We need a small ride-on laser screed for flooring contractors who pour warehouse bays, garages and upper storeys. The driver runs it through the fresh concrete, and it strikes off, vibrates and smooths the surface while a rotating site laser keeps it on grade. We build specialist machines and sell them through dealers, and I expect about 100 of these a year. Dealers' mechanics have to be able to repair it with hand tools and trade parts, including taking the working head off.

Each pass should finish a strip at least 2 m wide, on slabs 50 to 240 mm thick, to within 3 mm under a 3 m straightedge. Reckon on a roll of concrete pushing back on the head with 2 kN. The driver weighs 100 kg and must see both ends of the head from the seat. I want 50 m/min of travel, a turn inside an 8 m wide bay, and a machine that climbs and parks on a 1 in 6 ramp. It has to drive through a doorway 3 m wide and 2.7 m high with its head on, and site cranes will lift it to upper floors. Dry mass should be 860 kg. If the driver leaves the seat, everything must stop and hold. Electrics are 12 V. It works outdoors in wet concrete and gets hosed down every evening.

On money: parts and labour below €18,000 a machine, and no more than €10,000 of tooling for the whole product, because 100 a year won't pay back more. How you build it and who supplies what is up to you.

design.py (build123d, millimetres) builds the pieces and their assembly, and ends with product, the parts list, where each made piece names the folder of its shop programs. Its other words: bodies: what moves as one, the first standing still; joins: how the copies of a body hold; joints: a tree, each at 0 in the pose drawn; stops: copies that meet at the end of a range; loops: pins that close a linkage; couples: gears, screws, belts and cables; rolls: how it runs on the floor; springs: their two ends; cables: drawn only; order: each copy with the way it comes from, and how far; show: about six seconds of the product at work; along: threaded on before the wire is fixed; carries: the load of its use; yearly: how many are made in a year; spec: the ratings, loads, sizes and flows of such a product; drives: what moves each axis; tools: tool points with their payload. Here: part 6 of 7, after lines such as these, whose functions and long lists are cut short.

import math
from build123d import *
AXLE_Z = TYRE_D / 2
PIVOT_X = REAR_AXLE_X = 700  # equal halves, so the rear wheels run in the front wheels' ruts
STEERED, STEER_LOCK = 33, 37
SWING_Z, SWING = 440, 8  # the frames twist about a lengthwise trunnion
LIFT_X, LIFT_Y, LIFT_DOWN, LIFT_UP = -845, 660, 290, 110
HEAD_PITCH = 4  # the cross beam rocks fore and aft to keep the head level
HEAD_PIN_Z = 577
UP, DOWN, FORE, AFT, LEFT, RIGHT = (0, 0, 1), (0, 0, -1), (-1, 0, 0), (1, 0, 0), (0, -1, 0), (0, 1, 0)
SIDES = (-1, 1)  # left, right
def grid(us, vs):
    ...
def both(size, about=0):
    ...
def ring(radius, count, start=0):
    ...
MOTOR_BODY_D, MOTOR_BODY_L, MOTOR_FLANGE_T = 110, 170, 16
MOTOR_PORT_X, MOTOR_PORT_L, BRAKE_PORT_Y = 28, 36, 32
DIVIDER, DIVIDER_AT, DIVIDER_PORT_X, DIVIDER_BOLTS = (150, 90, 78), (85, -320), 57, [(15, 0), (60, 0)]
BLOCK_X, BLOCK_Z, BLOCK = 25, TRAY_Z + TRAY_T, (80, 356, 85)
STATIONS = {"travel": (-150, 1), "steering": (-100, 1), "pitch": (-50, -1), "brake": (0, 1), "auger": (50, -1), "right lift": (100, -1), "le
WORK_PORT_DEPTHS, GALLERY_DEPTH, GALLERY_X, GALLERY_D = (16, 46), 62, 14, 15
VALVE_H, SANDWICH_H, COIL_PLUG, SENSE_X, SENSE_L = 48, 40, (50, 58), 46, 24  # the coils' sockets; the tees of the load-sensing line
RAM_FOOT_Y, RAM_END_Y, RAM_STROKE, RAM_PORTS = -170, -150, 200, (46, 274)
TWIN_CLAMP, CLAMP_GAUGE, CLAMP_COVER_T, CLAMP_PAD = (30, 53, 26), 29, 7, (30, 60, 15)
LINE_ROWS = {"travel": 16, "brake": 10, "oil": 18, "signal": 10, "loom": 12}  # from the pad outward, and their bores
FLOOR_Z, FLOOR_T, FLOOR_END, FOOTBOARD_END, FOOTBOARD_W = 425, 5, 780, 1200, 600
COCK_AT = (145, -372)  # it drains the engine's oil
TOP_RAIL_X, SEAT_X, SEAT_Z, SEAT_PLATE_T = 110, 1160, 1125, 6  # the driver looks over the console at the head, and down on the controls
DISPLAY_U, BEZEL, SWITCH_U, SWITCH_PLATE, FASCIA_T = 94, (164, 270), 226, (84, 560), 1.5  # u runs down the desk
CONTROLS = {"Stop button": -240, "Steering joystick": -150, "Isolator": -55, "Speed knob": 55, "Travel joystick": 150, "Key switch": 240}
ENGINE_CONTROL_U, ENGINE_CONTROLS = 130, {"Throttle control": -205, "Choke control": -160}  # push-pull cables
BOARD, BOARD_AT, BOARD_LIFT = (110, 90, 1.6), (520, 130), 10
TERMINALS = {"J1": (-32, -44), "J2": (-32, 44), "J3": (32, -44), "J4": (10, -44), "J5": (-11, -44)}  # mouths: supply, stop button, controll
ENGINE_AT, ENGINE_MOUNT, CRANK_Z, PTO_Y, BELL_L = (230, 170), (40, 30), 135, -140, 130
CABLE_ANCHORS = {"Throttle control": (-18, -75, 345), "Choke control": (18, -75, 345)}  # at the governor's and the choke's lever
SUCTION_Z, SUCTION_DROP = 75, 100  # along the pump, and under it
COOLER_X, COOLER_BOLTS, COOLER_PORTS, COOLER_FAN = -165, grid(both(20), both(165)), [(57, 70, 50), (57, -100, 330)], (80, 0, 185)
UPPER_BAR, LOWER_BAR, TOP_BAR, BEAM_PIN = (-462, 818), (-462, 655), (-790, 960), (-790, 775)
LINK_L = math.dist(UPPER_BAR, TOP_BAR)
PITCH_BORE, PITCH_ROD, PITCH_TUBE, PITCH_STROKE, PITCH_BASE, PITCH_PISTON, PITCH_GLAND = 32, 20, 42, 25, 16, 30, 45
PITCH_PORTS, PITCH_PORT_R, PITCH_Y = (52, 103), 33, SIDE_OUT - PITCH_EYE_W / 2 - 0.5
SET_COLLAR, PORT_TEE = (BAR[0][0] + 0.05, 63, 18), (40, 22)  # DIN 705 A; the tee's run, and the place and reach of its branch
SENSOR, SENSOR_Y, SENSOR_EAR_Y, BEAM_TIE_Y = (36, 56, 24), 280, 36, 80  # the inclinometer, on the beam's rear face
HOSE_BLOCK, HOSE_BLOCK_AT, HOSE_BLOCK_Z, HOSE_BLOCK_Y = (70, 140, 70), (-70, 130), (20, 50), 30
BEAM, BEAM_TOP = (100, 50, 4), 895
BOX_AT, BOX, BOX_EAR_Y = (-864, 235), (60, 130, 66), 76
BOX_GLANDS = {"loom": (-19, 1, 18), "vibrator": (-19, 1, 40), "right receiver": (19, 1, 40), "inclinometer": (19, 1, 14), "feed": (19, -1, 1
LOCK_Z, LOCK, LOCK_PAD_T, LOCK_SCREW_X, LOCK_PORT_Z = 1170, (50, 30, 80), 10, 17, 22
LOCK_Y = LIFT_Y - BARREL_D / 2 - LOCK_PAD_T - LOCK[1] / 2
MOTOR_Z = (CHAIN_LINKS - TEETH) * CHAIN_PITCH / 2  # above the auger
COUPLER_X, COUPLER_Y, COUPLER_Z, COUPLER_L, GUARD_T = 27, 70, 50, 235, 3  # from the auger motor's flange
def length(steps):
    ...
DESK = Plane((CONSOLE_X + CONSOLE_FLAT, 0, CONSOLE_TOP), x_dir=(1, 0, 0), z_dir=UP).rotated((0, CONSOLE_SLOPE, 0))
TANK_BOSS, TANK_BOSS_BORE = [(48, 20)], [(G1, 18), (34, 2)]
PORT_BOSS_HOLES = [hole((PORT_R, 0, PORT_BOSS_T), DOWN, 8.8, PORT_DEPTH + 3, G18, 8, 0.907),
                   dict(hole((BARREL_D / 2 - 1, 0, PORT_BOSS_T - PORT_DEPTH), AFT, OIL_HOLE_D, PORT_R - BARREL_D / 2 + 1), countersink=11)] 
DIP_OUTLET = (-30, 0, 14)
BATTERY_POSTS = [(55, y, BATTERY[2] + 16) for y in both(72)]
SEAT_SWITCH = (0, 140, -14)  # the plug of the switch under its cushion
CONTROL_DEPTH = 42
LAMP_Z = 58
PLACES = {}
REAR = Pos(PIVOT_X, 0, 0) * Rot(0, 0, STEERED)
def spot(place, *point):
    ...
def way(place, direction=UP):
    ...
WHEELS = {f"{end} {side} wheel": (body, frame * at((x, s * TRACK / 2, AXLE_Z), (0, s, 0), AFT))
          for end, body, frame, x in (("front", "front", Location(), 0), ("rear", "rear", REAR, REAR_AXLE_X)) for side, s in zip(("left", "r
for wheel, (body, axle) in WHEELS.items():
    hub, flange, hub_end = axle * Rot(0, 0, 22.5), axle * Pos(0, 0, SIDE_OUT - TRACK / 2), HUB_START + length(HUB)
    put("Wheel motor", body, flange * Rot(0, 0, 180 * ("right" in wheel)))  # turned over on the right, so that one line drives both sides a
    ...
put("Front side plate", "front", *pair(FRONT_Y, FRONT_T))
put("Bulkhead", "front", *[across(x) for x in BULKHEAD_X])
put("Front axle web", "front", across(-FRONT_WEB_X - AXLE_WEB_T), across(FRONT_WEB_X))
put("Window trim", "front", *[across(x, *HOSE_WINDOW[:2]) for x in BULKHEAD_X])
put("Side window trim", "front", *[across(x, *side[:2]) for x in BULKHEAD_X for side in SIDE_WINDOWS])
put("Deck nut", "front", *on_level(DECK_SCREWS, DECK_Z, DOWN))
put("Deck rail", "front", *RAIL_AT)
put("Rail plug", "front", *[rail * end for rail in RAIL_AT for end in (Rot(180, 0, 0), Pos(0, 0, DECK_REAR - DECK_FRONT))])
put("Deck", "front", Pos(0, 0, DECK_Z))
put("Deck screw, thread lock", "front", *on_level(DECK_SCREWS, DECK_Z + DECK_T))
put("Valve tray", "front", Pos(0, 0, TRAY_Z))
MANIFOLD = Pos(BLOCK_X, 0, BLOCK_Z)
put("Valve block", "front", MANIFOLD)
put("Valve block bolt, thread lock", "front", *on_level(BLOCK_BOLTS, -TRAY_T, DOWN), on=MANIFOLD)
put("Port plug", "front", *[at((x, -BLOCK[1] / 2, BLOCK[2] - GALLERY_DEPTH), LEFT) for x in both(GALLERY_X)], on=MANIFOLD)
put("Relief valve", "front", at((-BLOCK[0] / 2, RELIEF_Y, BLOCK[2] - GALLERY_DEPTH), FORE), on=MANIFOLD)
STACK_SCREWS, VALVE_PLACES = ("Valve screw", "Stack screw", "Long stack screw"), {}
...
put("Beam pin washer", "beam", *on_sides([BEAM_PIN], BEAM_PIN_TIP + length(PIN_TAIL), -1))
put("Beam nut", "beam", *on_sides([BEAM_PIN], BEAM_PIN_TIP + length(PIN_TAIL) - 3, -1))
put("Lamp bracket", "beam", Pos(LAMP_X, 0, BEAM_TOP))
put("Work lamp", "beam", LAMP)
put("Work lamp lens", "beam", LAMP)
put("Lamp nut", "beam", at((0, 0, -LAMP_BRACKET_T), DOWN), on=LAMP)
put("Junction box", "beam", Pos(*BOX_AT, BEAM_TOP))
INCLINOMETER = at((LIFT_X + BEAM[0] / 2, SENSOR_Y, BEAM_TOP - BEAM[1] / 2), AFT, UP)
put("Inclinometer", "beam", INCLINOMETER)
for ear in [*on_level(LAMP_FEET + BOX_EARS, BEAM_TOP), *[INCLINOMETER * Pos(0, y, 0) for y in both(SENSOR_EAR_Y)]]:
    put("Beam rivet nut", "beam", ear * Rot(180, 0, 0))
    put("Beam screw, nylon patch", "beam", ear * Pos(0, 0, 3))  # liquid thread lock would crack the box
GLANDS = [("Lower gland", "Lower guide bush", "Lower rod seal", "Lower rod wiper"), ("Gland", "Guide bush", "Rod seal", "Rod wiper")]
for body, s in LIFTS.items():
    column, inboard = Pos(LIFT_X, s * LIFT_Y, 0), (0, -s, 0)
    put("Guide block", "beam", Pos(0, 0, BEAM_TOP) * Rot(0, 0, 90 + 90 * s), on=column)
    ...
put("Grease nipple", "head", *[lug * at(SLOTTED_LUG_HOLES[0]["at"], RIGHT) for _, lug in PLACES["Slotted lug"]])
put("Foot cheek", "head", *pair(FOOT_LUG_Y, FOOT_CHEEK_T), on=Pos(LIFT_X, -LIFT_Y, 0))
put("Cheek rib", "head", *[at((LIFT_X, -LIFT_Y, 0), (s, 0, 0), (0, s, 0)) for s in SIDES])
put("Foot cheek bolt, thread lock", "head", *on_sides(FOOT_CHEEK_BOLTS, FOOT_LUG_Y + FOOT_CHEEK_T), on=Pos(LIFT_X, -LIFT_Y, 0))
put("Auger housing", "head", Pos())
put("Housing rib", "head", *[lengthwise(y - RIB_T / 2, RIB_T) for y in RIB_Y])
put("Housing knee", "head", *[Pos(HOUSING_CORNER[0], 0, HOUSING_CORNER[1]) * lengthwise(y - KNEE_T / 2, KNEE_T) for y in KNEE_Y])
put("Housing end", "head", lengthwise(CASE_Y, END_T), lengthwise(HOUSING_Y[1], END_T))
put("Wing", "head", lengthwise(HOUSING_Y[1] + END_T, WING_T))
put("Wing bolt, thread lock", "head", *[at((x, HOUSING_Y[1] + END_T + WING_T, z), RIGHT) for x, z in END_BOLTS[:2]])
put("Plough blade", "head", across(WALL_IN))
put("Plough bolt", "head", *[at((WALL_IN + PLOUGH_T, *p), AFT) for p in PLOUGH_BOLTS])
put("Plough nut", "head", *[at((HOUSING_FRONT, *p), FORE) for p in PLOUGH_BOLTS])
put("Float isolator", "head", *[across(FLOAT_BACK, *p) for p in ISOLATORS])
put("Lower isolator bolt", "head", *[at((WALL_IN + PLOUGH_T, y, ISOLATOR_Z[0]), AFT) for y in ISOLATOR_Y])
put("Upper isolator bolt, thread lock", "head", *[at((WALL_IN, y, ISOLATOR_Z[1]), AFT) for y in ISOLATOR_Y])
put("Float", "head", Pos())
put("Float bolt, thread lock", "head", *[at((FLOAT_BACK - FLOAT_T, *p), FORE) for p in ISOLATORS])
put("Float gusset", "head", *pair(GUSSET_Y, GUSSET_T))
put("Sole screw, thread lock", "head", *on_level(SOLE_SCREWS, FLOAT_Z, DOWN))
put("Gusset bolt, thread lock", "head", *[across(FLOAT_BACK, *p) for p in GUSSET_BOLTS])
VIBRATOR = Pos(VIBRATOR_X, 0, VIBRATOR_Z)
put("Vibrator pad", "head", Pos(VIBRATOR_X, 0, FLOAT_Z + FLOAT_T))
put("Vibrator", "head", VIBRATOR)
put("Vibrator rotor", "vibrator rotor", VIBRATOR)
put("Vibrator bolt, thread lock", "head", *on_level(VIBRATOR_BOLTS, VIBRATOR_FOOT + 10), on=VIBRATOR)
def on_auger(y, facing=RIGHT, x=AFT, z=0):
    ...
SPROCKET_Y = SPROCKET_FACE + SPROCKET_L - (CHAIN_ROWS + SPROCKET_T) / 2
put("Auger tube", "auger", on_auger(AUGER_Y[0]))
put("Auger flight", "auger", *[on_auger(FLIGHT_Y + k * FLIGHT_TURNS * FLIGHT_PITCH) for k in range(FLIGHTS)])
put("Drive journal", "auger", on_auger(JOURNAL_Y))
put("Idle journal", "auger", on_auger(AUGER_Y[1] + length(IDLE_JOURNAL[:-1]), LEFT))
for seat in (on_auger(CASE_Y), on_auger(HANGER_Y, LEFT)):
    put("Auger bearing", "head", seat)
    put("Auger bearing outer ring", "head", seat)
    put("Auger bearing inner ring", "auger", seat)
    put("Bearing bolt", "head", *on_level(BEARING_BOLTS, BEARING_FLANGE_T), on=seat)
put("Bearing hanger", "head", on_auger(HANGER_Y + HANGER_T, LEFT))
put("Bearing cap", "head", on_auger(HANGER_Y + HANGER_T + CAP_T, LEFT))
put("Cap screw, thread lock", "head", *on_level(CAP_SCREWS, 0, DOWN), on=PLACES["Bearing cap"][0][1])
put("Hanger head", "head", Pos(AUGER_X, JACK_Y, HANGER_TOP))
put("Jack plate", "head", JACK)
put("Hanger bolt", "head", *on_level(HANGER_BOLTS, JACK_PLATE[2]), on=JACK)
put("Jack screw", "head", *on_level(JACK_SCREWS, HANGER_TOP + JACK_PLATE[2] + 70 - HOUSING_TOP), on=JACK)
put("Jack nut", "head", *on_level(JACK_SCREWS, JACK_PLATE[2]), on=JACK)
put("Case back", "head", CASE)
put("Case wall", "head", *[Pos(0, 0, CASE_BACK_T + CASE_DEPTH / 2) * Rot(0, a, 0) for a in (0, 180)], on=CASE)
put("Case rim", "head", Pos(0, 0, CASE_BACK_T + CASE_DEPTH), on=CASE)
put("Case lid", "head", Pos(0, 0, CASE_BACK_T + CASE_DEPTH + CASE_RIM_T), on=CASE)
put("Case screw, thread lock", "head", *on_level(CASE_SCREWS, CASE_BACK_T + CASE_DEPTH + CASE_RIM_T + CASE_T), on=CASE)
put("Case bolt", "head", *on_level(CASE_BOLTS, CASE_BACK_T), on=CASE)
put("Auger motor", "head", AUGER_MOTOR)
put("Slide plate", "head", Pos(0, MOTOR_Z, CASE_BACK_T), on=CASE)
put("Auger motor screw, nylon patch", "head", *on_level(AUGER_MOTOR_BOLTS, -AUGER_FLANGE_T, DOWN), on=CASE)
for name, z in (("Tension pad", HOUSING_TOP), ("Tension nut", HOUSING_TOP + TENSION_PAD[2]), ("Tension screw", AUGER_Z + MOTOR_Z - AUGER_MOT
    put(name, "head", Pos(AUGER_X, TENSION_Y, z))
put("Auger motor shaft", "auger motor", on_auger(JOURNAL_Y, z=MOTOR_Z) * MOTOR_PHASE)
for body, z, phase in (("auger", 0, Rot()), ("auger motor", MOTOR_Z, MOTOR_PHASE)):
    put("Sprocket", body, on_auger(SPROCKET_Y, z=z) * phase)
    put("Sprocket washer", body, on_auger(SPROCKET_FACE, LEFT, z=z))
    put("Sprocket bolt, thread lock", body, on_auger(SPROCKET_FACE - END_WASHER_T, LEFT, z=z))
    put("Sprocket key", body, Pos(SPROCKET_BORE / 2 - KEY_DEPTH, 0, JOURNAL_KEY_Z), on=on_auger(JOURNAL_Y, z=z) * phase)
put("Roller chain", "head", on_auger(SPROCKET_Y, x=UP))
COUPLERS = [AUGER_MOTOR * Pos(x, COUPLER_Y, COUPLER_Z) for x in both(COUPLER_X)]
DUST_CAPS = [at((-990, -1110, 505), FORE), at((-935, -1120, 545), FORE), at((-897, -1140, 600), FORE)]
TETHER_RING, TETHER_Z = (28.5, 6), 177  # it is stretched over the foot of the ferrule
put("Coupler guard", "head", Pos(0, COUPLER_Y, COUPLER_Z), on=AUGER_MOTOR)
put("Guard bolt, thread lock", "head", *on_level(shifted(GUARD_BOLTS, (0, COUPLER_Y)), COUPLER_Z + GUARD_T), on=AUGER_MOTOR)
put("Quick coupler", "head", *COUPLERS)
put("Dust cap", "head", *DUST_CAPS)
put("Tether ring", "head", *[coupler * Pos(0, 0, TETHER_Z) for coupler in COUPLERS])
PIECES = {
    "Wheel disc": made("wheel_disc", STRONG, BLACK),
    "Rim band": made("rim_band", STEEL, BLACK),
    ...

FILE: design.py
# ---- Joins and order of assembly
def named(name, share=0, of=1):
    """The copies of a piece, or one of several equal shares of them."""
    count = len(PLACES[name])
    return [f"{name}-{k + 1}" for k in range(share * count // of, (share + 1) * count // of)]


def place_of(copy):
    name, _, number = copy.rpartition("-")
    return PLACES[name][int(number) - 1][1]


def paired(how, first, second):
    """Each copy of the first piece with its own copy of the second."""
    ones, others = named(first), named(second)
    return [[one, others[k * len(others) // len(ones)], how] for k, one in enumerate(ones)]


def spanning(how, first, second):
    return [[one, other, how] for one in named(first) for other in named(second)]


# Welds are MIG fillets; thin sheet is stitched, and the tanks are seam welded.
JOINS = [
    *[join for first, second in (
        ("Rim band", "Wheel disc"), ("Rim bead", "Rim band"), ("Hub plate", "Hub"), ("Deck rail", "Front side plate"), ("Bulkhead", "Swing tube"), ("Bulkhead", "Valve tray"), ("Valve tray", "Front side plate"),
        ("Swing shaft", "Yoke boss"), ("Yoke boss", "Yoke face"), ("Yoke plate", "Yoke face"), ("Yoke plate", "Pivot housing"), ("Yoke plate", "Yoke web"), ("Yoke web", "Pivot housing"), ("Swing stop", "Yoke face"), ("Steering stop", "Yoke plate"),
        ("Tongue", "Front wall"), ("Upper tongue", "Front wall"), ("Floor", "Front wall"), ("Spine", "Floor"), ("Spine", "Front wall"), ("Floor tube", "Floor"), ("Battery stop", "Floor"), ("Heel bar", "Floor"), ("Heel bar", "Seat post"), ("Axle web", "Floor"), ("Axle web", "Spine"), ("Seat post", "Floor"), ("Seat plate", "Seat post"), ("Foot rest arm", "Seat post"), ("Foot rest", "Foot rest arm"), ("Engine deck", "Front wall"),
        *[("Rear side plate", part) for part in ("Front wall", "Floor", "Floor tube", "Axle web", "Engine deck", "Top rail", "Top plate", "Top beam")],
        ("Hand rail", "Top beam"), ("Console bracket", "Top plate"), ("Console bracket", "Hand rail"), ("Console plinth", "Top plate"), ("Console side", "Console"),
        *[("Firewall", part) for part in ("Engine deck", "Top plate")], ("Tank end", "Tank wrapper"), ("Tank side", "Tank wrapper"), ("Tank end", "Tank side"), ("Tank boss", "Tank base"), ("Baffle", "Tank base"), ("Filler neck", "Tank wrapper"), ("Link bush", "Link tube"), ("Link plate", "Link tube"), ("Bar plug", "Cross bar"),
        ("Upper lug", "Cross beam"), ("Lower lug", "Cross beam"), ("Guide block", "Cross beam"), ("Trunnion", "Clamp plate"), ("Barrel collar", "Barrel"), ("Lock pad", "Barrel"), ("Port boss", "Barrel"), ("Rod sleeve", "Lift rod"),
        *[(part, "Auger housing") for part in ("Housing rib", "Housing knee", "Housing end", "Foot pad", "Jack plate", "Tension pad")],
        ("Cheek rib", "Foot cheek"), ("Auger flight", "Auger tube"), ("Drive journal", "Auger tube"), ("Idle journal", "Auger tube"), ("Hanger head", "Bearing hanger"), ("Case wall", "Case back"), ("Case wall", "Case rim"),
    ) for join in paired("weld", first, second)],
    *spanning("weld", "Bulkhead", "Front side plate"), *spanning("weld", "Front axle web", "Front side plate"),
    *[[copy, other, "weld"] for each, other in (
        *[([f"Tank wrapper-{k}", f"Tank side-{k}", f"Tank end-{k}"], base) for k, base in ((1, "Tank base-1"), (2, "Fuel tank base-1"))], (["Firewall-1"], "Rear side plate-2"),
        *[([f"Small tank boss-{2 * k - n}"], f"{wall}-{k}") for k in (1, 2) for n, wall in enumerate(("Tank wrapper", "Tank end"))],
        (named("Steering lug", 0, 2), "Yoke face-1"), (named("Steering lug", 1, 2), "Front wall-1"), (named("Foot lug"), "Foot plate-1"), (named("Slotted lug"), "Foot plate-2"),
        *[([pad], base) for pad, base in zip(named("Clamp pad"), ("Yoke plate-2", "Upper tongue-1", "Front wall-1"))],
    ) for copy in each],
    *[join for first, second in (
        ("Swing bush", "Swing tube"), ("Guide bush", "Gland"), ("Lower guide bush", "Lower gland"), ("Pivot bearing cup", "Pivot housing"), ("Pivot seal", "Pivot housing"), ("Rail plug", "Deck rail"), ("Top beam plug", "Top beam"), ("Mast plug", "Mast"),
        ("Beam bush", "Carrier cheek"), ("Tether ring", "Quick coupler"), ("Cheek dowel", "Carrier cheek"), ("Cheek dowel", "Front side plate"),
        ("Tyre", "Rim band"),  # pressed over the band's open side, its wire base 2 mm tight
    ) for join in paired("press", first, second)],
    *[[nut, f"{rail}-{k % 2 + 1}", "crimp"] for name, rail in (("Deck nut", "Deck rail"), ("Lid nut", "Top rail")) for k, nut in enumerate(named(name))],
    *paired("crimp", "Beam rivet nut", "Cross beam"), *paired("crimp", "Console nut", "Console side"),  # rivet nuts are drawn without their bulge
    *paired("clamp", "Bellows", "Lower gland"), *paired("clamp", "Intake duct", "Engine"),
    *paired("clamp", "Lock pin clip", "Lock pin"), ["Lock pin-1", "Yoke plate-2", "rests"], *paired("tie", "Beam tie", "Cross beam"),
    *paired("clamp", "Linch pin", "Wheel motor shaft"),  # its spring ring swings over the shaft's end
    *paired("glue", "Battery mat", "Floor"), *paired("glue", "Vibrator pad", "Float"), *paired("clamp", "Laser receiver", "Mast"),
]
BACK, AHEAD, OFFSIDE, NEARSIDE = (tuple(way(REAR, v)) for v in (AFT, FORE, RIGHT, LEFT))
OVER_THE_DECK = [(0, 0, 45), Vector(AHEAD) * 700]
INSERT = ["Auger bearing outer ring", "Auger bearing inner ring"]


def bring(each, origin=UP, travel=300):
    return [{"put": named(each) if isinstance(each, str) else each, "from": list(origin), "travel": travel}]


def axial(name, travel=45, share=0, of=1, along=UP, together=()):
    """Each copy comes in along its own axis, with the other parts of its unit; those that share a direction go in one step."""
    steps = {}
    for copy in named(name, share, of):
        origin = tuple(round(v, 5) + 0 for v in way(place_of(copy), along))
        steps.setdefault((origin, together and copy), []).extend([copy, *[f"{other}-{copy.rpartition('-')[2]}" for other in together]])
    return [step for (origin, _), each in steps.items() for step in bring(each, origin, travel)]


def singly(name, travel=45, onward=lambda k: []):
    """One copy at a time: along its own axis, and from there by further moves out of a corner."""
    return [step for k, copy in enumerate(named(name)) for step in via([copy], way(place_of(copy)) * travel, *onward(k))]


def flanks(name, travel=60, left=LEFT, right=RIGHT):
    return bring(named(name, 0, 2), left, travel) + bring(named(name, 1, 2), right, travel)


def group(name, *steps):
    return [{"group": name, "steps": [step for each in steps for step in each]}]


def built(name, origin, travel, *steps):
    """A group that is built aside and then brought in."""
    return group(name, *steps) + bring([f"@{name}"], origin, travel)


def via(each, *moves):
    return [{"put": each, "path": [list(move) for move in moves]}]


def wheel_steps(k, wheel):
    one, out = dict(share=k, of=4), way(WHEELS[wheel][1])
    return [
        *axial("Wheel key", 20, along=AFT, **one),
        *built(wheel, out, 130,
               axial("Wheel disc", **one), axial("Rim band", 70, **one), axial("Rim bead", 30, **one), axial("Tyre", 100, along=DOWN, **one),
               axial("Lock ring", 30, along=DOWN, **one), axial("Lock ring screw, thread lock", 20, **one),
               built(f"{wheel} hub", out, 70, axial("Hub", **one), axial("Hub plate", **one)), axial("Wheel bolt, thread lock", **one)),
        *axial("Hub washer", 50, **one), *axial("Hub nut, thread lock", 50, **one), *axial("Linch pin", 50, along=AFT, **one)]


def clamp_steps(k, name):
    foot = CLAMP_STACKS[name][1]
    rows = [copy for bore in set(LINE_ROWS.values()) for copy in named(f"Twin clamp {bore}") if (place_of(copy).position - foot.position).cross(way(foot)).length < 1]
    rows.sort(key=lambda copy: (place_of(copy).position - foot.position).length)
    return [*[step for copy in rows for step in bring([copy], way(foot), 20)], *axial("Clamp cover", 20, k, 3), *axial(f"{name} clamp screw, thread lock", len(rows) * TWIN_CLAMP[2] + 25)]


def bar_steps(k):
    return axial("Cross bar", 20, k, 3) + axial("Bar plug", 35, k, 3, DOWN)


def lift_steps(k, side):
    """A bar through the sleeve holds the lift rod while a pin spanner tightens the piston to 160 N m, and a spanner on its flats the mast rod; anaerobic sealant locks and seals the studs."""
    one = dict(share=k, of=2)

    def gland(n, travel):
        body, bush, seal, wiper = GLANDS[n]
        return built(f"{side} {body.lower()}", UP, travel, axial(body, **one), axial(seal, 55, along=DOWN, **one), axial(bush, 40, along=DOWN, **one), axial(wiper, 15, **one), axial("Gland O-ring", 42, 2 * k + n, 4, DOWN))
    return [
        *built(f"{side} barrel", UP, 100, axial("Barrel", **one), axial("Barrel collar", 160, along=DOWN, **one), axial("Lock pad", **one), axial("Port boss", 30, along=AFT, **one)),
        *[step for n in (2 * k, 2 * k + 1) for step in built(f"clamp {n + 1}", way(place_of(f"Clamp plate-{n + 1}")), 15, axial("Clamp plate", share=n, of=4), axial("Trunnion", 25, n, 4))],
        *axial("Clamp bolt", 30, **one),
        *built(f"{side} rod", DOWN, 400, axial("Rod sleeve", **one), axial("Lift rod", **one), axial("Bellows", 530, **one), gland(0, 390),
               built(f"{side} piston", UP, 40, axial("Piston", **one), axial("Piston seal", 40, **one), [{"put": named("Wear strip", **one), "in_place": "wound"}])),
        *axial("Mast rod", 190, **one), *gland(1, 400), *axial("Lift lock", **one), *axial("Lock screw", **one)]


def tank_steps(k, name, base, dip_pipe):
    one = dict(share=k, of=2)
    return built(name, BACK, 300, base, axial("Tank side", 40, along=RIGHT, **one), axial("Tank wrapper", 330, **one), axial("Tank end", **one), axial("Small tank boss", **one), axial("Filler neck", **one),
                 axial("Filler cap", 150, **one), axial("Drain plug", **one), axial(dip_pipe, 350))


HEAD_STEPS = [
    bring("Auger housing"), flanks("Housing end"), bring("Housing rib", (-1, 0, 1), 60), bring("Housing knee", (1, 0, -1), 60), bring("Foot pad"), bring("Jack plate"), bring("Tension pad"),
    bring("Plough blade", DOWN, 100), axial("Plough bolt"), axial("Plough nut"), axial("Float isolator", along=DOWN), axial("Lower isolator bolt"), axial("Upper isolator bolt, thread lock"),
    built("auger", DOWN, 280,
          bring("Auger tube"), [step for flight in named("Auger flight")[::-1] for step in bring([flight], LEFT, 2400)], bring("Drive journal", LEFT, 40), bring("Idle journal", RIGHT, 40),
          built("hanger", RIGHT, 70, bring("Bearing hanger"), bring("Hanger head"), axial("Auger bearing", 45, 1, 2, together=INSERT), axial("Bearing bolt", 35, 1, 2)), bring("Bearing cap", RIGHT, 20), axial("Cap screw, thread lock", 20)),
    axial("Hanger bolt"), built("jack screws", UP, 40, axial("Jack screw"), axial("Jack nut", 50, along=DOWN)),
    built("chain case", LEFT, 130, bring("Case back"), bring(["Case wall-1"], LEFT), bring(["Case wall-2"], LEFT), bring("Case rim", LEFT),
          axial("Auger bearing", 45, 0, 2, together=INSERT), axial("Bearing bolt", 35, 0, 2)),
    axial("Case bolt", 125), built("tension screw", UP, 40, axial("Tension screw"), axial("Tension nut", 30, along=DOWN)),
    via(["Auger motor-1", "Auger motor shaft-1"], (0, 6.5, 0), (0, 0, 8), (0, 76, 0), (0, 0, 200)), via(["Slide plate-1"], (0, -70, 0), (0, 0, -110), (0, -60, 0)), singly("Auger motor screw, nylon patch", 42, lambda k: [(SIDES[k] * 60, 0, 0)]),
    [step for key in named("Sprocket key") for step in via([key], way(place_of(key), AFT) * 8, (0, -110, 0))],
    bring("Sprocket", LEFT, 110), axial("Sprocket washer", 80), axial("Sprocket bolt, thread lock", 90), [{"put": ["Roller chain-1"], "in_place": "threaded"}],
    axial("Case lid"), axial("Case screw, thread lock"), bring("Coupler guard"), axial("Guard bolt, thread lock"), axial("Quick coupler"), axial("Wing", along=DOWN), axial("Wing bolt, thread lock"),
    built("left foot", UP, 50, bring(["Foot plate-1"]), bring("Foot lug")), built("right foot", UP, 50, bring(["Foot plate-2"]), bring("Slotted lug"), axial("Grease nipple", 20, 1, 2)), axial("Foot bolt"),
    built("float", FORE, 60, bring("Float"), bring("Vibrator pad"), bring("Float gusset"), axial("Sole screw, thread lock"), axial("Gusset bolt, thread lock"), bring(["Vibrator-1", "Vibrator rotor-1"]), axial("Vibrator bolt, thread lock")), axial("Float bolt, thread lock"),
]
ORDER = [step for steps in [
    # Frames and the centre joint
    bring("Bulkhead"), bring("Swing tube", AFT, 360), bring("Valve tray"), flanks("Front side plate"), bring("Front axle web", DOWN, 200), flanks("Deck rail"),
    axial("Window trim", 15), axial("Side window trim", 15), axial("Deck nut", along=DOWN), axial("Swing bush", 60), axial("Rail plug", 20), bring("Flow divider"), axial("Divider bolt, thread lock"),
    built("yoke", AFT, 400, bring("Yoke face"), bring("Yoke boss", FORE, 80), bring("Swing shaft", FORE), bring("Swing stop", FORE), bring(["Yoke plate-1"], AFT), bring("Pivot housing"), bring("Yoke web"), bring(["Yoke plate-2"]), axial("Steering stop"), bring(named("Steering lug", 0, 2), AFT, 40), axial("Clamp pad", 20, 0, 3)),
    bring("Thrust plate", FORE, 30), axial("Thrust bolt, thread lock"), axial("Grease nipple", 45, 0, 2), axial("Pivot bearing cup", together=["Pivot bearing cone"]), axial("Pivot seal"), axial("Pivot spacer", 45, 0, 2), clamp_steps(0, "Yoke"),
    built("rear frame", BACK, 200,
          bring("Front wall"), bring("Tongue", AHEAD), bring("Upper tongue", AHEAD), bring(named("Steering lug", 1, 2), AHEAD), axial("Clamp pad", 20, 1, 3), axial("Clamp pad", 20, 2, 3), bring("Floor", BACK), bring("Spine", DOWN), bring("Axle web", DOWN), bring("Floor tube"), bring("Battery stop"), flanks("Rear side plate", 60, NEARSIDE, OFFSIDE),
          bring("Engine deck", AHEAD, 650), bring("Firewall", UP, 600), bring("Seat post"), bring("Heel bar"), bring("Foot rest arm"), bring("Foot rest"), bring("Seat plate"), bring("Top rail"), bring("Top plate"), bring("Top beam"), bring("Hand rail"), bring("Console bracket", AHEAD), bring("Console plinth"),
          bring("Wall grille", AHEAD, 400), axial("Grille screw, thread lock", 400)),
    axial("Pivot sleeve"), axial("King pin", 400), axial("Pivot spacer", 45, 1, 2), axial("King pin nut"), axial("Top beam plug", 20), axial("Lid nut", along=DOWN), axial("Drain cock"),
    *[axial(f"{name} trim", 20) for name in ("Wall", "Nose", "Battery lead", "Floor", "Top")], axial("Standoff"), axial("Standoff nut"),
    bring(["Steering cylinder-1", "Steering cylinder rod-1"], way(RAM, LEFT), 90), singly("Steering pin", 165, lambda k: [(0, -500, 0)]), axial("Steering pin washer", 32), axial("Steering pin nut", 30),
    axial("Lock pin", 175), axial("Lock pin clip", 50, along=FORE), clamp_steps(1, "Tongue"), clamp_steps(2, "Wall"),
    # Wheels
    axial("Wheel motor", 230, together=["Wheel motor shaft"]), singly("Wheel motor bolt, thread lock", 240, lambda k: [(0, 0, -200)]),
    *[wheel_steps(k, wheel) for k, wheel in enumerate(WHEELS)],
    # Power pack and valves
    tank_steps(0, "oil tank", bring("Tank base") + bring("Baffle") + axial("Tank boss"), "Stand pipe"), tank_steps(1, "fuel tank", bring("Fuel tank base"), "Fuel tap"),
    axial("Fuel line grommet", 15, along=DOWN), singly("Tank bolt, thread lock", 400, lambda k: [Vector(BACK) * 300]), bring("Engine mount", UP, 100), singly("Mount bolt, thread lock", 45, lambda k: [Vector(BACK) * 420] * (k > 1)),
    group("engine", bring(["Engine-1", "Engine crankshaft-1"]), axial("Coupling", 70), axial("Bell housing", 125), axial("Bell bolt", 30), axial("Pump", 60, together=["Pump shaft"]), singly("Pump bolt", 30, lambda k: [Vector(BACK) * 250])),
    via(["@engine"], *OVER_THE_DECK), singly("Engine bolt", 30, lambda k: [Vector(OFFSIDE) * SIDES[k % 2] * 102, Vector(AHEAD) * 650]), axial("Intake duct", 60),
    built("filter", NEARSIDE, 200, bring("Filter bracket"), axial("Filter head", along=DOWN), axial("Filter bolt, thread lock", 20, 0, 2), axial("Filter cartridge", 25, along=DOWN)), axial("Filter bolt, thread lock", 20, 1, 2),
    bring("Fuse holder", UP, 130), axial("Fuse holder bolt, thread lock", 130), bring("Oil cooler"), axial("Cooler bolt"),
    via(["Battery mat-1"], (0, 0, 45), Vector(BACK) * 560), via(["Battery-1"], (0, 0, 40), Vector(BACK) * 510, (0, 0, 400)), via(["Battery strap-1"], (0, 0, 66), Vector(BACK) * 500), singly("Strap screw"), singly("Strap nut", 45, lambda k: [Vector(BACK) * 500]),
    built("valve block", UP, 280, bring("Valve block"), axial("Port plug"), axial("Relief valve", 60),
          *[bring(name) for name in ("Counterbalance valve", "Steering lock", "Pitch lock", "Compensator", "Valve", "Fine valve", "Pitch valve", "Brake valve")], *[axial(name, 140) for name in STACK_SCREWS]),
    axial("Valve block bolt, thread lock"),
    # Carrier, beam and lift cylinders
    flanks("Carrier cheek", 50), axial("Cheek dowel", 25), axial("Cheek bolt", 40), axial("Cheek nut", 30), axial("Beam bush", 20),
    built("lower bar", FORE, 200, bar_steps(0)), axial("Bar bolt, thread lock", 40, 0, 2),
    built("link", UP, 150,
          group("upper bar", bar_steps(1), axial("Set collar", 60, 0, 2, DOWN)),
          bar_steps(2), built("hose carrier", LEFT, 700, bring("Link tube"), bring("Link plate", way(LINK, AFT)), axial("Link bush"), axial("Hose block"), axial("Hose block screw, thread lock")), axial("Link set screw"),
          axial("Set collar", 60, 1, 2, DOWN), axial("Pitch cylinder", 40, 0, 2, DOWN, ["Pitch cylinder rod"]), axial("Port tee", 20),
          bring(["@upper bar"], RIGHT, 40), axial("Pitch cylinder", 40, 1, 2, DOWN, ["Pitch cylinder rod"]), axial("Collar set screw, thread lock", 20)),
    axial("Lifting eye", 40),
    built("beam", FORE, 200, bring("Cross beam"), flanks("Guide block"), bring("Upper lug"), bring("Lower lug", DOWN), axial("Beam rivet nut", along=DOWN),
          built("lamp", UP, 60, bring("Lamp bracket"), bring(["Work lamp-1", "Work lamp lens-1"]), axial("Lamp nut", 20)), bring("Junction box"), axial("Inclinometer"), axial("Beam screw, nylon patch", 15),
          [{"put": named("Beam tie"), "in_place": "tied"}]),
    axial("Bar bolt, thread lock", 40, 1, 2), axial("Beam pin", 70), axial("Beam pin washer", 32), axial("Beam nut", 30), lift_steps(0, "left"), lift_steps(1, "right"),
    # Head
    built("head", DOWN, 100, *HEAD_STEPS), axial("Head pin", 200), axial("Head pin washer", 35), axial("Head pin nut", 35),
    *[group(f"cheek {k + 1}", bring(named("Foot cheek", k, 2)), bring(named("Cheek rib", k, 2), (0, s, 0), 20)) + via([f"@cheek {k + 1}"], (0, 0, 12), (0, s * 60, 0)) for k, s in enumerate(SIDES)],
    axial("Foot cheek bolt, thread lock", 25), axial("Tether ring", 65), bring("Dust cap", FORE, 60),
    # Covers, console, seat and masts
    bring("Deck"), axial("Deck screw, thread lock"), bring("Hood nose", AHEAD, 120), axial("Nose screw"),
    *[built(name.lower(), out, 40, bring(name), axial("Handle", 40, k, 2), axial("Handle screw, thread lock", 20, k, 2)) for k, (name, out) in enumerate((("Side panel", NEARSIDE), ("Intake panel", OFFSIDE)))],
    flanks("Quarter panel", 40, NEARSIDE, OFFSIDE), axial("Panel screw, thread lock", 20), axial("Lap screw", 20), bring("Back panel", BACK, 45), axial("Back screw, thread lock", 20), axial("Filler trim", 20), bring("Hood lid"), axial("Lid knob"),
    bring("Relay board"), axial("Board screw"),
    group("console", bring("Console"), bring("Console side", DOWN), axial("Console nut", along=DOWN),
          built("display", DESK.z_dir.rotate(Axis.Z, STEERED), 40, axial("Display bezel"), axial("Display", together=["Display screen", "Display keys"]), axial("Display screw")),
          axial("Bezel screw"), axial("Switch plate"), *[axial(name, 50) for name in CONTROLS | ENGINE_CONTROLS], axial("Panel nut")),
    via(["@console"], (0, 0, 40), Vector(AHEAD) * 120, (0, 0, 200)), axial("Console screw, thread lock", 20), bring("Seat"), singly("Seat bolt, thread lock"),
    axial("Mast socket"), axial("Socket set screw, thread lock", 25), axial("Mast", 80), axial("Mast clamp lever", 30), axial("Laser receiver", 500, together=["Laser receiver window"]), axial("Mast plug"),
] for step in steps]


# ---- Hoses and cables
def on(body, *points, frame=Location()):
    return [(body, spot(frame, *p)) for p in points]


def front(*points):
    return on("front", *points)


def rear(*points):
    return on("rear", *points, frame=REAR)


def beam(*points):
    return on("beam", *points)


def port(body, place, point, out, lead):
    """Where a line starts, and its straight lead away from there."""
    return on(body, point, Vector(point) + Vector(out) * lead, frame=place)


def cable(d, *runs, finish="black rubber", sweep=4):
    """A line through corners, each rounded to sweep x d or as far as its neighbours allow. Its last run is a port, given from the end outward."""
    bodies, corners = zip(*[corner for run in (*runs[:-1], runs[-1][::-1]) for corner in run])
    legs = [b - a for a, b in zip(corners, corners[1:])]
    ways = [leg.normalized() for leg in legs]
    halves = [0, *[math.tan(math.radians(a.get_angle(b)) / 2) for a, b in zip(ways, ways[1:])], 0]
    through = [(bodies[0], corners[0], ways[0])]
    for k in range(1, len(legs)):
        radius = min(sweep * d, *[legs[n].length / (halves[n] + halves[n + 1] + 1e-9) for n in (k - 1, k)])
        before, after, reach = ways[k - 1], ways[k], radius * halves[k]
        middle = corners[k] + (after - before).normalized() * (math.hypot(radius, reach) - radius) if halves[k] > 0.4 else None
        for point, heading in ((corners[k] - before * reach, before), (middle, before + after), (corners[k] + after * reach, after)):
            if point is not None and min((point - other).length for other in (through[-1][1], corners[-1])) > d / 2:
                through.append((bodies[k], point, heading.normalized()))
    through.append((bodies[-1], corners[-1], ways[-1]))
    return {"d": d, "finish": finish, "through": [[body, [round(v, 1) for v in point], [round(v, 3) for v in heading]] for body, point, heading in through]}


def work_port(station, k, lead):
    y, face = STATIONS[station]
    return port("front", MANIFOLD, (face * BLOCK[0] / 2, y, BLOCK[2] - WORK_PORT_DEPTHS[k]), (face, 0, 0), lead)

def motor_port(motor, line, lead, branch=None):
    """The end of a wheel motor's tee, or its branch; line is -1 for the front one, 1 for the rear one and 0 for the brake's."""
    body, place = PLACES["Wheel motor"][motor]
    x, y, radius = -SIDES[motor % 2] * line * MOTOR_PORT_X, 0 if line else BRAKE_PORT_Y, 15 if line else 9
    if branch:
        return on(body, *[spot(place, x, y, -MOTOR_BODY_L - MOTOR_PORT_L / 2) + Vector(branch).normalized() * run for run in (radius, radius + lead)])
    return port(body, place, (x, y, -MOTOR_BODY_L - MOTOR_PORT_L), DOWN, lead)


def divider_port(x, lead, top=False):
    """The inlet at the rear end, and the two outlets at the front."""
    point, out = ((0, DIVIDER[2]), UP) if top else ((DIVIDER[1] / 2, DIVIDER[2] / 2), RIGHT)
    return port("front", DIVIDER_PLACE, (x * DIVIDER_PORT_X, *point), out, lead)


SPAN_Z = {"travel": 554, "brake": 578, "oil": 598, "signal": 617, "loom": 634}  # over the king pin


def over_joint(row, column):
    """Through the yoke's clamp and the rear one; column -1 is the left. The span between them bows, and so has slack for either lock."""
    y, reach, z = column * CLAMP_GAUGE / 2, TWIN_CLAMP[0] / 2, SPAN_Z[row]

    def through(name):
        body, foot, rows = CLAMP_STACKS[name]
        return on(body, *[(x, y, CLAMP_PAD[2] + (rows.index(row) + 0.5) * TWIN_CLAMP[2]) for x in both(reach)], frame=foot)
    yoke = through("Yoke")
    start = [*yoke, ("yoke", yoke[1][1] + (28, 0, 0)), *on("yoke", (PIVOT_X - 105, y - 46, z))]
    if row in CLAMP_STACKS["Tongue"][2]:
        return start + rear((10, y, z)) + through("Tongue")
    wall = through("Wall")
    return start + [("rear", Vector(wall[0][1].X, wall[0][1].Y, z))] + wall


def sense_port(k, s, lead=5):
    return port("front", PLACES["Compensator"][k][1], (SENSE_X, s * SENSE_L / 2, SANDWICH_H / 2), (0, s, 0), lead)


def tank_port(boss, lead):
    return port("rear", PLACES["Tank boss"][boss][1], (0, 0, length(TANK_BOSS)), UP, lead)


def lock_port(lift, k, lead):
    return port("beam", PLACES["Lift lock"][lift][1], (0, SIDES[lift] * SIDES[k] * -LOCK_PORT_Z, LOCK[1] + 22), UP, lead)


def tee_port(k, lead, branch=False):
    run, reach = PORT_TEE
    point, out = ((0, reach, reach), RIGHT) if branch else ((0, 0, run), UP)
    return port("left pitch cylinder", PLACES["Port tee"][k][1], point, out, lead)


def control(name, side=0):
    return port("rear", REAR * FASCIA, (SWITCH_U, CONTROLS[name] + side, -CONTROL_DEPTH), DOWN, 38)


def plug(u, y, lead=45):
    return port("rear", REAR * FASCIA, (DISPLAY_U + u, y, -18), DOWN, lead)


def terminal(name, lead=45):
    x, y = TERMINALS[name]
    return port("rear", REAR * BOARD_PLACE, (x, y, BOARD[2] + 5), (0, math.copysign(1, y), 0), lead)


def fuse(k):
    """The fuse holder's inlet and its two outlets."""
    return port("rear", REAR * FUSES, (25 - 25 * k, 22, 20), RIGHT, 40)


def gland(name, lead=40):
    x, s, z = BOX_GLANDS[name]
    return port("beam", Pos(*BOX_AT, BEAM_TOP), (x, s * (BOX[1] / 2 + 19), z), (0, s, 0), lead)


def receiver_lead(lift, top, foot, *way_in):
    """A coiled lead: 24 turns take up the lift's stroke."""
    rod_body, place = PLACES["Laser receiver"][lift]
    top, foot, count = Vector(top), Vector(foot), 4 * 24
    coil = [(rod_body if k < count / 2 else "beam", top + (foot - top) * (k / count) + (*ring(14, 4)[k % 4], 0)) for k in range(count + 1)]
    return cable(4, port(rod_body, place, (80, 0, 18), AFT, 40), on(rod_body, top + (14, -18, 30)), coil, *way_in)


OIL_PUMP, OIL_COOLER, OIL_FILTER, POWER = REAR * PUMP, REAR * COOLER, REAR * FILTER, REAR * ENGINE
ARCHES = [[(-482, -380, 938), (-591, -520, 1123), (-733, -660, 1285), (-883, -775, 1390), (-1000, -850, 1390), (-1025, -935, 1310), (-940, -1085, 1130)],
          [(-515, -385, 935), (-622, -530, 1110), (-747, -675, 1255), (-875, -785, 1355), (-970, -860, 1360), (-990, -935, 1305), (-895, -1085, 1125)]]
HOSES = [
    # Tank, pump, valve block, cooler, filter, tank
    cable(35, tank_port(0, 40), port("rear", OIL_PUMP, (45, -SUCTION_DROP, SUCTION_Z), AFT, 40)),
    cable(18, port("front", MANIFOLD, (GALLERY_X, BLOCK[1] / 2, BLOCK[2] - GALLERY_DEPTH), RIGHT, 84), front((260, 262, 535), (325, -14.5, 580)), over_joint("oil", -1), rear((87, -22.5, 880)), port("rear", OIL_PUMP, (-60, 0, SUCTION_Z), FORE, 90)),
    cable(18, port("front", MANIFOLD, (-GALLERY_X, BLOCK[1] / 2, BLOCK[2] - GALLERY_DEPTH), RIGHT, 118), front((288, 296, 535), (355, 14.5, 580)), over_joint("oil", 1), rear((87, 6.5, 800), (20, 75, 800)), port("rear", OIL_COOLER, COOLER_PORTS[0], AFT, 50)),
    cable(18, port("rear", OIL_COOLER, COOLER_PORTS[1], AFT, 62), port("rear", OIL_FILTER, (-50, 0, -28), FORE, 66)),
    cable(18, port("rear", OIL_FILTER, (50, 0, -28), AFT, 90), tank_port(1, 90)),
    cable(10, port("rear", OIL_PUMP, (0, 38, 40), RIGHT, 167), port("rear", place_of("Stand pipe-1"), DIP_OUTLET, FORE, 90)),  # the pump's case drain
    # The highest load goes from compensator to compensator, and on to the pump's controller
    *[cable(8, sense_port(k, 1, lead), sense_port(k + 1, -1, lead), finish="zinc steel") for k, lead in enumerate((5, 5, 15, 5, 5))],
    cable(10, sense_port(5, 1, 88), front((290, 250, 595), (375, 14.5, 606)), over_joint("signal", 1), rear((61, 6.5, 934), (61, -197, 934)), port("rear", OIL_PUMP, (-30, 54, 97), FORE, 60)),
    # Travel: one line goes to the front tees of all four motors; the other is halved between the axles, so neither can spin the oil away
    cable(16, work_port("travel", 0, 62), front((127, -275, 615)), motor_port(0, -1, 245, UP)),
    cable(16, work_port("travel", 1, 77), divider_port(1, 70)),
    cable(16, divider_port(-1, 55), motor_port(0, 1, 100, UP)),
    *[cable(16, motor_port(k, line, 100), motor_port(k + 1, line, 100)) for k in (0, 2) for line in SIDES],
    cable(16, divider_port(-1, 60, top=True), front((320, -290, 640), (372, -14.5, 528)), over_joint("travel", -1), rear((190, -14.5, 554), (250, 30, 620), (420, 200, 625)), motor_port(3, 1, 270, way(REAR, (-1, 0, 4)))),
    cable(16, motor_port(1, -1, 270, UP), front((110, 332, 600), (322, 332, 545), (382, 14.5, 528)), over_joint("travel", 1), rear((170, 14.5, 552), (420, 220, 570)), motor_port(3, -1, 215, way(REAR, (-3, 0, 4)))),
    # Oil pressure lifts the four brakes
    cable(10, work_port("brake", 1, 60), motor_port(1, 0, 195, (3, 0, 4))),
    cable(10, work_port("brake", 0, 190), front((310, -14.5, 554)), over_joint("brake", -1), rear((135, -14.5, 578), (190, 40, 600), (420, 165, 590), (500, 220, 595)), motor_port(3, 0, 225, way(REAR, (-3, 0, 4)))),
    cable(10, motor_port(0, 0, 100), motor_port(1, 0, 100)),
    cable(10, motor_port(2, 0, 50), rear(*[(REAR_AXLE_X, y, AXLE_Z + 8) for y in both(80)]), motor_port(3, 0, 50)),
    # Steering ram
    *[cable(13, work_port("steering", k, 175 - 15 * k), front((290 - 25 * k, -170, 560 - 17 * k), (x + 290, -330, 540)), port("steering cylinder", RAM, (x, -35, 0), LEFT, 120)) for k, x in enumerate(RAM_PORTS[::-1])],
    # Pitch: from the valve to the tees of the left cylinder, and across to the right one
    *[cable(11, work_port("pitch", k, 100 + 25 * k), front((-270 - 30 * k, -60, 730 - 28 * k), (-520, -300 + 50 * k, 735 - 25 * k)), tee_port(k, 190 - 40 * k, branch=True), sweep=8) for k in range(2)],
    *[cable(11, tee_port(k, 60), on("beam", (x - LINK_L / 2, 0, -25), frame=LINK), port("right pitch cylinder", PITCH_RAMS["right"], (x, 0, PITCH_PORT_R), UP, 100), sweep=40) for k, x in enumerate(PITCH_PORTS)],
    # Lifts: valve, hose block, lock, and a steel pipe to each end of the barrel
    *[cable(13, work_port(f"{side} lift", k, 190), front((-335 - 30 * k, HOSE_BLOCK_AT[1] + s * HOSE_BLOCK_Y, 600 - 24 * k), (-335 - 30 * k, HOSE_BLOCK_AT[1] + s * HOSE_BLOCK_Y, 860 - 20 * k)),
            on("beam", (250, s * HOSE_BLOCK_Y, z + 25), frame=HOSE_PLACE), port("beam", HOSE_PLACE, (HOSE_BLOCK[0] / 2, s * HOSE_BLOCK_Y, z), AFT, 70))
      for side, s in (("left", 1), ("right", -1)) for k, z in enumerate(HOSE_BLOCK_Z[::-1])],
    *[cable(14, lock_port(0, k, 150), beam((-810 - 15 * k, 0, 1145 - 42 * k), (-845, 350 - 20 * k, 1065 - 35 * k)), port("beam", HOSE_PLACE, (0, HOSE_BLOCK[1] / 2, z), RIGHT, 150 - 20 * k), sweep=40) for k, z in enumerate(HOSE_BLOCK_Z[::-1])],
    *[cable(14, lock_port(1, k, 60), beam((-800, 380, 1135 - 35 * k), (-750, 120, 1095 - 35 * k), (-700, -230, 1080 - 35 * k)), port("beam", HOSE_PLACE, (0, -HOSE_BLOCK[1] / 2, z), LEFT, 320), sweep=40) for k, z in enumerate(HOSE_BLOCK_Z[::-1])],
    *[cable(8, port("beam", Pos(LIFT_X, s * LOCK_Y, LOCK_Z), (0, 0, end * LOCK[2] / 2), (0, 0, end), 25), port("beam", PLACES["Port boss"][k][1], PORT_BOSS_HOLES[0]["at"], UP, 110 - 85 * end), finish="black paint")
      for k, (s, end) in enumerate(grid(SIDES, SIDES))],
    # Auger: the arch takes up the lift's stroke
    *[cable(20, work_port("auger", k, 190), front((-345 - 30 * k, -250, 610 - 24 * k), (-365 - 30 * k, -330, 830), arch[0]), beam(*arch[1:-1]), on("head", arch[-1]), port("head", coupler, (0, 0, COUPLER_L), UP, 150), sweep=20)
      for k, (arch, coupler) in enumerate(zip(ARCHES, COUPLERS))],
    # Petrol, and the drain of the engine's sump
    cable(6, port("rear", place_of("Fuel tap-1"), DIP_OUTLET, FORE, 150), port("rear", POWER, (45, -10, 345), AFT, 90)),
    cable(10, port("rear", POWER, (60, PTO_Y, 30), LEFT, 55), rear((375, -25, 775), (375, -25, 675), (200, -110, 675)), port("rear", REAR, (*COCK_AT, FLOOR_Z + 30), UP, 215)),
]
LOOM_Z, LOOM_FORKS = 735, (50, 25)  # each valve's leads leave the loom this far before it; the loom ends in the last pair
WIRES = [
    cable(9, port("rear", place_of("Battery-1"), BATTERY_POSTS[0], UP, 40), rear((415, -75, 675), (415, -75, 1150), (590, -70, 1200)), control("Isolator", -5), finish="red rubber"),
    cable(9, control("Isolator", 5), rear((590, -45, 1180), (420, -45, 1130), (420, -45, 900)), port("rear", POWER, (140, -60, 85), LEFT, 110), finish="red rubber"),
    cable(9, port("rear", place_of("Battery-1"), BATTERY_POSTS[1], UP, 34), rear((392, -55, 665), (392, -55, 800)), port("rear", POWER, (100, PTO_Y, 55), LEFT, 70)),
    cable(8, port("rear", POWER, (125, 40, 40), AFT, 50), rear((422, 5, 785), (422, -15, 1160), (442, -32, 1225), (442, -32, 1312), (442, 244, 1325), (590, 244, 1325)), control("Key switch", 4)[:1]),
    cable(7, port("rear", POWER, (140, -60, 62), LEFT, 100), rear((365, -120, 850), (365, -235, 830)), fuse(0)),
    cable(6, fuse(1), rear((340, -250, 800), (415, -250, 860), (415, -220, 1150), (555, -35, 1230), (578, -35, 1322), (578, 170, 1332)), control("Key switch", -1)),
    cable(4, control("Stop button", 5), rear((603, -180, 1312), (603, 190, 1312)), control("Key switch", -7)),
    cable(6, control("Key switch", -5), rear((520, 170, 1335), (470, 60, 1345)), terminal("J1")),
    cable(5, terminal("J2"), rear((592, 215, 1300), (592, -200, 1300)), control("Stop button")),
    cable(6, terminal("J3"), plug(8, 30)),
    *[cable(4, plug(8, y), control(name)) for name, y in (("Steering joystick", -30), ("Speed knob", -10), ("Travel joystick", 10))],
    cable(5, terminal("J4", 130), rear((530, -60, 1245), (470, -160, 1200), (120, -160, 1200), (-60, -130, 1120)), port("rear", OIL_COOLER, Vector(COOLER_FAN) + (-12, 0, 45), UP, 130)),
    cable(12, plug(-6, -25), rear((470, -130, 1215), (120, -130, 1215), (-42, -72, 1140), (-42, -72, 880), (35, -22.5, 750)), over_joint("loom", -1)[::-1], front((330, -14.5, 632), (240, 125, 685), (150, 125, 685), (110, 210, 725), (BLOCK_X, 210, LOOM_Z)),
          front((BLOCK_X, STATIONS["travel"][0] + LOOM_FORKS[1], LOOM_Z), (BLOCK_X, 0, LOOM_Z))),
    *[cable(4, port("front", place, (s * COIL_PLUG[0], 0, COIL_PLUG[1]), (-s, 0, 0), 24), front(*[(BLOCK_X, place.position.Y + run, LOOM_Z) for run in LOOM_FORKS]))
      for station, place in VALVE_PLACES.items() for s in SIDES[:1 if station == "brake" else 2]],
    cable(5, terminal("J5", 60), rear((465, 20, 1330)), plug(-6, 25)),
    cable(5, port("rear", place_of("Seat-1"), SEAT_SWITCH, DOWN, 50), rear((SEAT_X, 29, 980), (SEAT_X, 29, 480), (1085, 29, 480), (1050, 15, 434), (830, 0, 434), (790, 0, 482), (700, 0, 482), (560, -25, 640), (420, -25, 660), (420, -25, 740), (400, -90, 850), (400, -90, 1160), (455, -85, 1180), (455, -85, 1300), (565, -110, 1300), (575, -247, 1303)), control("Stop button", -7)),
    cable(10, fuse(2), rear((170, -240, 740), (61, -120, 765), (61, -22.5, 765)), over_joint("signal", -1)[::-1],
          front((320, -14.5, 606), (245, 285, 660), (-250, 285, 665), (-400, 280, 748), (-718, 170, 748)), beam((-765, 115, 909)), gland("feed", 40)),
    cable(12, plug(-6, 0, 70), rear((460, -60, 1300), (430, -100, 1215), (120, -100, 1215), (-42, -48, 1150), (-42, -48, 890), (35, 6.5, 760)), over_joint("loom", 1)[::-1],
          front((370, 14.5, 632), (290, 260, 682), (-250, 260, 682), (-400, 260, 730), (-718, 190, 725)), beam((-769, 330, 675), (-824, 450, 660), (-860, 530, 730), (-930, 470, 830), (-925, 400, 913)), gland("loom"), sweep=10),
    cable(5, gland("lamp", 28), port("beam", LAMP, (-20, 62, LAMP_Z), RIGHT, 30)),
    cable(5, port("beam", INCLINOMETER, (0, 0, SENSOR[2] + 12), UP, 25), beam((-745, 345, 885), (-785, 345, 909)), gland("inclinometer", 24)),

    cable(8, gland("vibrator", 45), beam((-945, 440, 930), (-950, 470, 790)), on("head", (-1035, 430, 682), (-1143, 380, 485), (-1235, 300, 290), (-1225, 120, 262)), port("head", VIBRATOR, (-53, 0, 62), FORE, 50), sweep=20),
    receiver_lead(0, (-850, -550, 1670), (-845, -560, 1290), beam((-800, -540, 1230), (-795, -540, 1030), (-805, 60, 1025), (-845, 120, 1020)), gland("left receiver", 30)),
    receiver_lead(1, (-700, 660, 1655), (-739, 650, 1240), beam((-720, 660, 1190), (-800, 570, 990), (-835, 400, 1015)), gland("right receiver")),
]
PULL_Z = spot(ENGINE, *CABLE_ANCHORS["Choke control"]).Z
PULLS = [cable(7, port("rear", REAR * DESK.location, (ENGINE_CONTROL_U, y, -CONTROL_DEPTH), DOWN, 60), rear((520, y + 10, PULL_Z + 30), (ENGINE_AT[0] + CABLE_ANCHORS[name][0], y + 10, PULL_Z + 10)), port("rear", POWER, CABLE_ANCHORS[name], LEFT, 60), sweep=16)
         for name, y in ENGINE_CONTROLS.items()]
TETHER_RUNS = [(0, LEFT, [(-918, -1165, 670), (-985, -1140, 600)]), (1, LEFT, [(-830, -1175, 730), (-965, -1150, 640)]), (0, FORE, [(-898, -1132, 720)])]  # coupler, the way off its ring, and the slack
TETHERS = [cable(4, port("head", COUPLERS[k], Vector(out) * (TETHER_RING[0] / 2 + TETHER_RING[1]) + (0, 0, TETHER_Z), out, 18), on("head", *slack), on("head", *[spot(cap, 0, 0, 4) + (0, 0, z) for z in (20, 42)]), finish="#b3141f plastic", sweep=20)
           for cap, (k, out, slack) in zip(DUST_CAPS, TETHER_RUNS)]


def joint(name, kind, on, moves, place, axis=UP, **more):
    return {"name": name, "type": kind, "on": on, "moves": moves, "at": list(place.position), "axis": list(way(place, axis)), **more}


BODIES = {"front": []}
for name, each in PLACES.items():
    for copy, (body, _) in zip(named(name), each):
        BODIES.setdefault(body, []).append(copy)
HEAD_PINS = [Pos(LIFT_X, s * LIFT_Y, HEAD_PIN_Z) for s in SIDES]

product = {
    "name": "Ride-on laser concrete screed",
    "yearly": 100,
    "pieces": PIECES,
    "bodies": BODIES,
    "joins": JOINS,
    "joints": [
        joint("swing", "hinge", "front", "yoke", SWING_AXIS, range=[-SWING, SWING], holds_by="load"),  # the ground moves it
        joint("steering", "hinge", "yoke", "rear", PIVOT, range=[-STEER_LOCK - STEERED, STEER_LOCK - STEERED]),
        joint("steering cylinder", "hinge", "yoke", "steering cylinder", RAM),
        joint("steering rod", "slide", "steering cylinder", "steering rod", RAM, AFT, range=[-RAM_OUT, RAM_STROKE - RAM_OUT]),
        *[joint(wheel, "hinge", body, wheel, axle, (0, 0, 1 if "left" in wheel else -1)) for wheel, (body, axle) in WHEELS.items()],
        joint("pitch", "hinge", "front", "beam", Pos(BEAM_PIN[0], 0, BEAM_PIN[1]), RIGHT, range=[-HEAD_PITCH, HEAD_PITCH]),
        *[joint(f"{side} pitch cylinder", "hinge", "beam", f"{side} pitch cylinder", ram) for side, ram in PITCH_RAMS.items()],
        *[joint(f"{side} pitch rod", "slide", f"{side} pitch cylinder", f"{side} pitch rod", ram, AFT, range=list(both(PITCH_STROKE / 2))) for side, ram in PITCH_RAMS.items()],
        joint("left lift", "slide", "beam", "left rod", HEAD_PINS[0], range=[-LIFT_DOWN, LIFT_UP]),
        joint("right lift", "slide", "beam", "right rod", HEAD_PINS[1], range=[-LIFT_DOWN, LIFT_UP]),
        joint("head tilt", "hinge", "left rod", "head", HEAD_PINS[0], AFT),
        joint("auger", "hinge", "head", "auger", on_auger(0)),
        joint("auger motor", "hinge", "head", "auger motor", on_auger(SPROCKET_Y, z=MOTOR_Z)),
        joint("vibrator", "hinge", "head", "vibrator rotor", VIBRATOR, RIGHT),
        joint("engine", "hinge", "rear", "crankshaft", REAR * PTO),
    ],
    "loops": [
        {"between": ["steering rod", "rear"], "at": list(RAM_END.position), "axis": UP},
        *[{"between": [f"{side} pitch rod", "front"], "at": list(spot(ram, LINK_L, 0, 0)), "axis": RIGHT} for side, ram in PITCH_RAMS.items()],
        {"between": ["head", "right rod"], "type": "slot", "at": list(HEAD_PINS[1].position), "axis": AFT, "along": RIGHT},
    ],
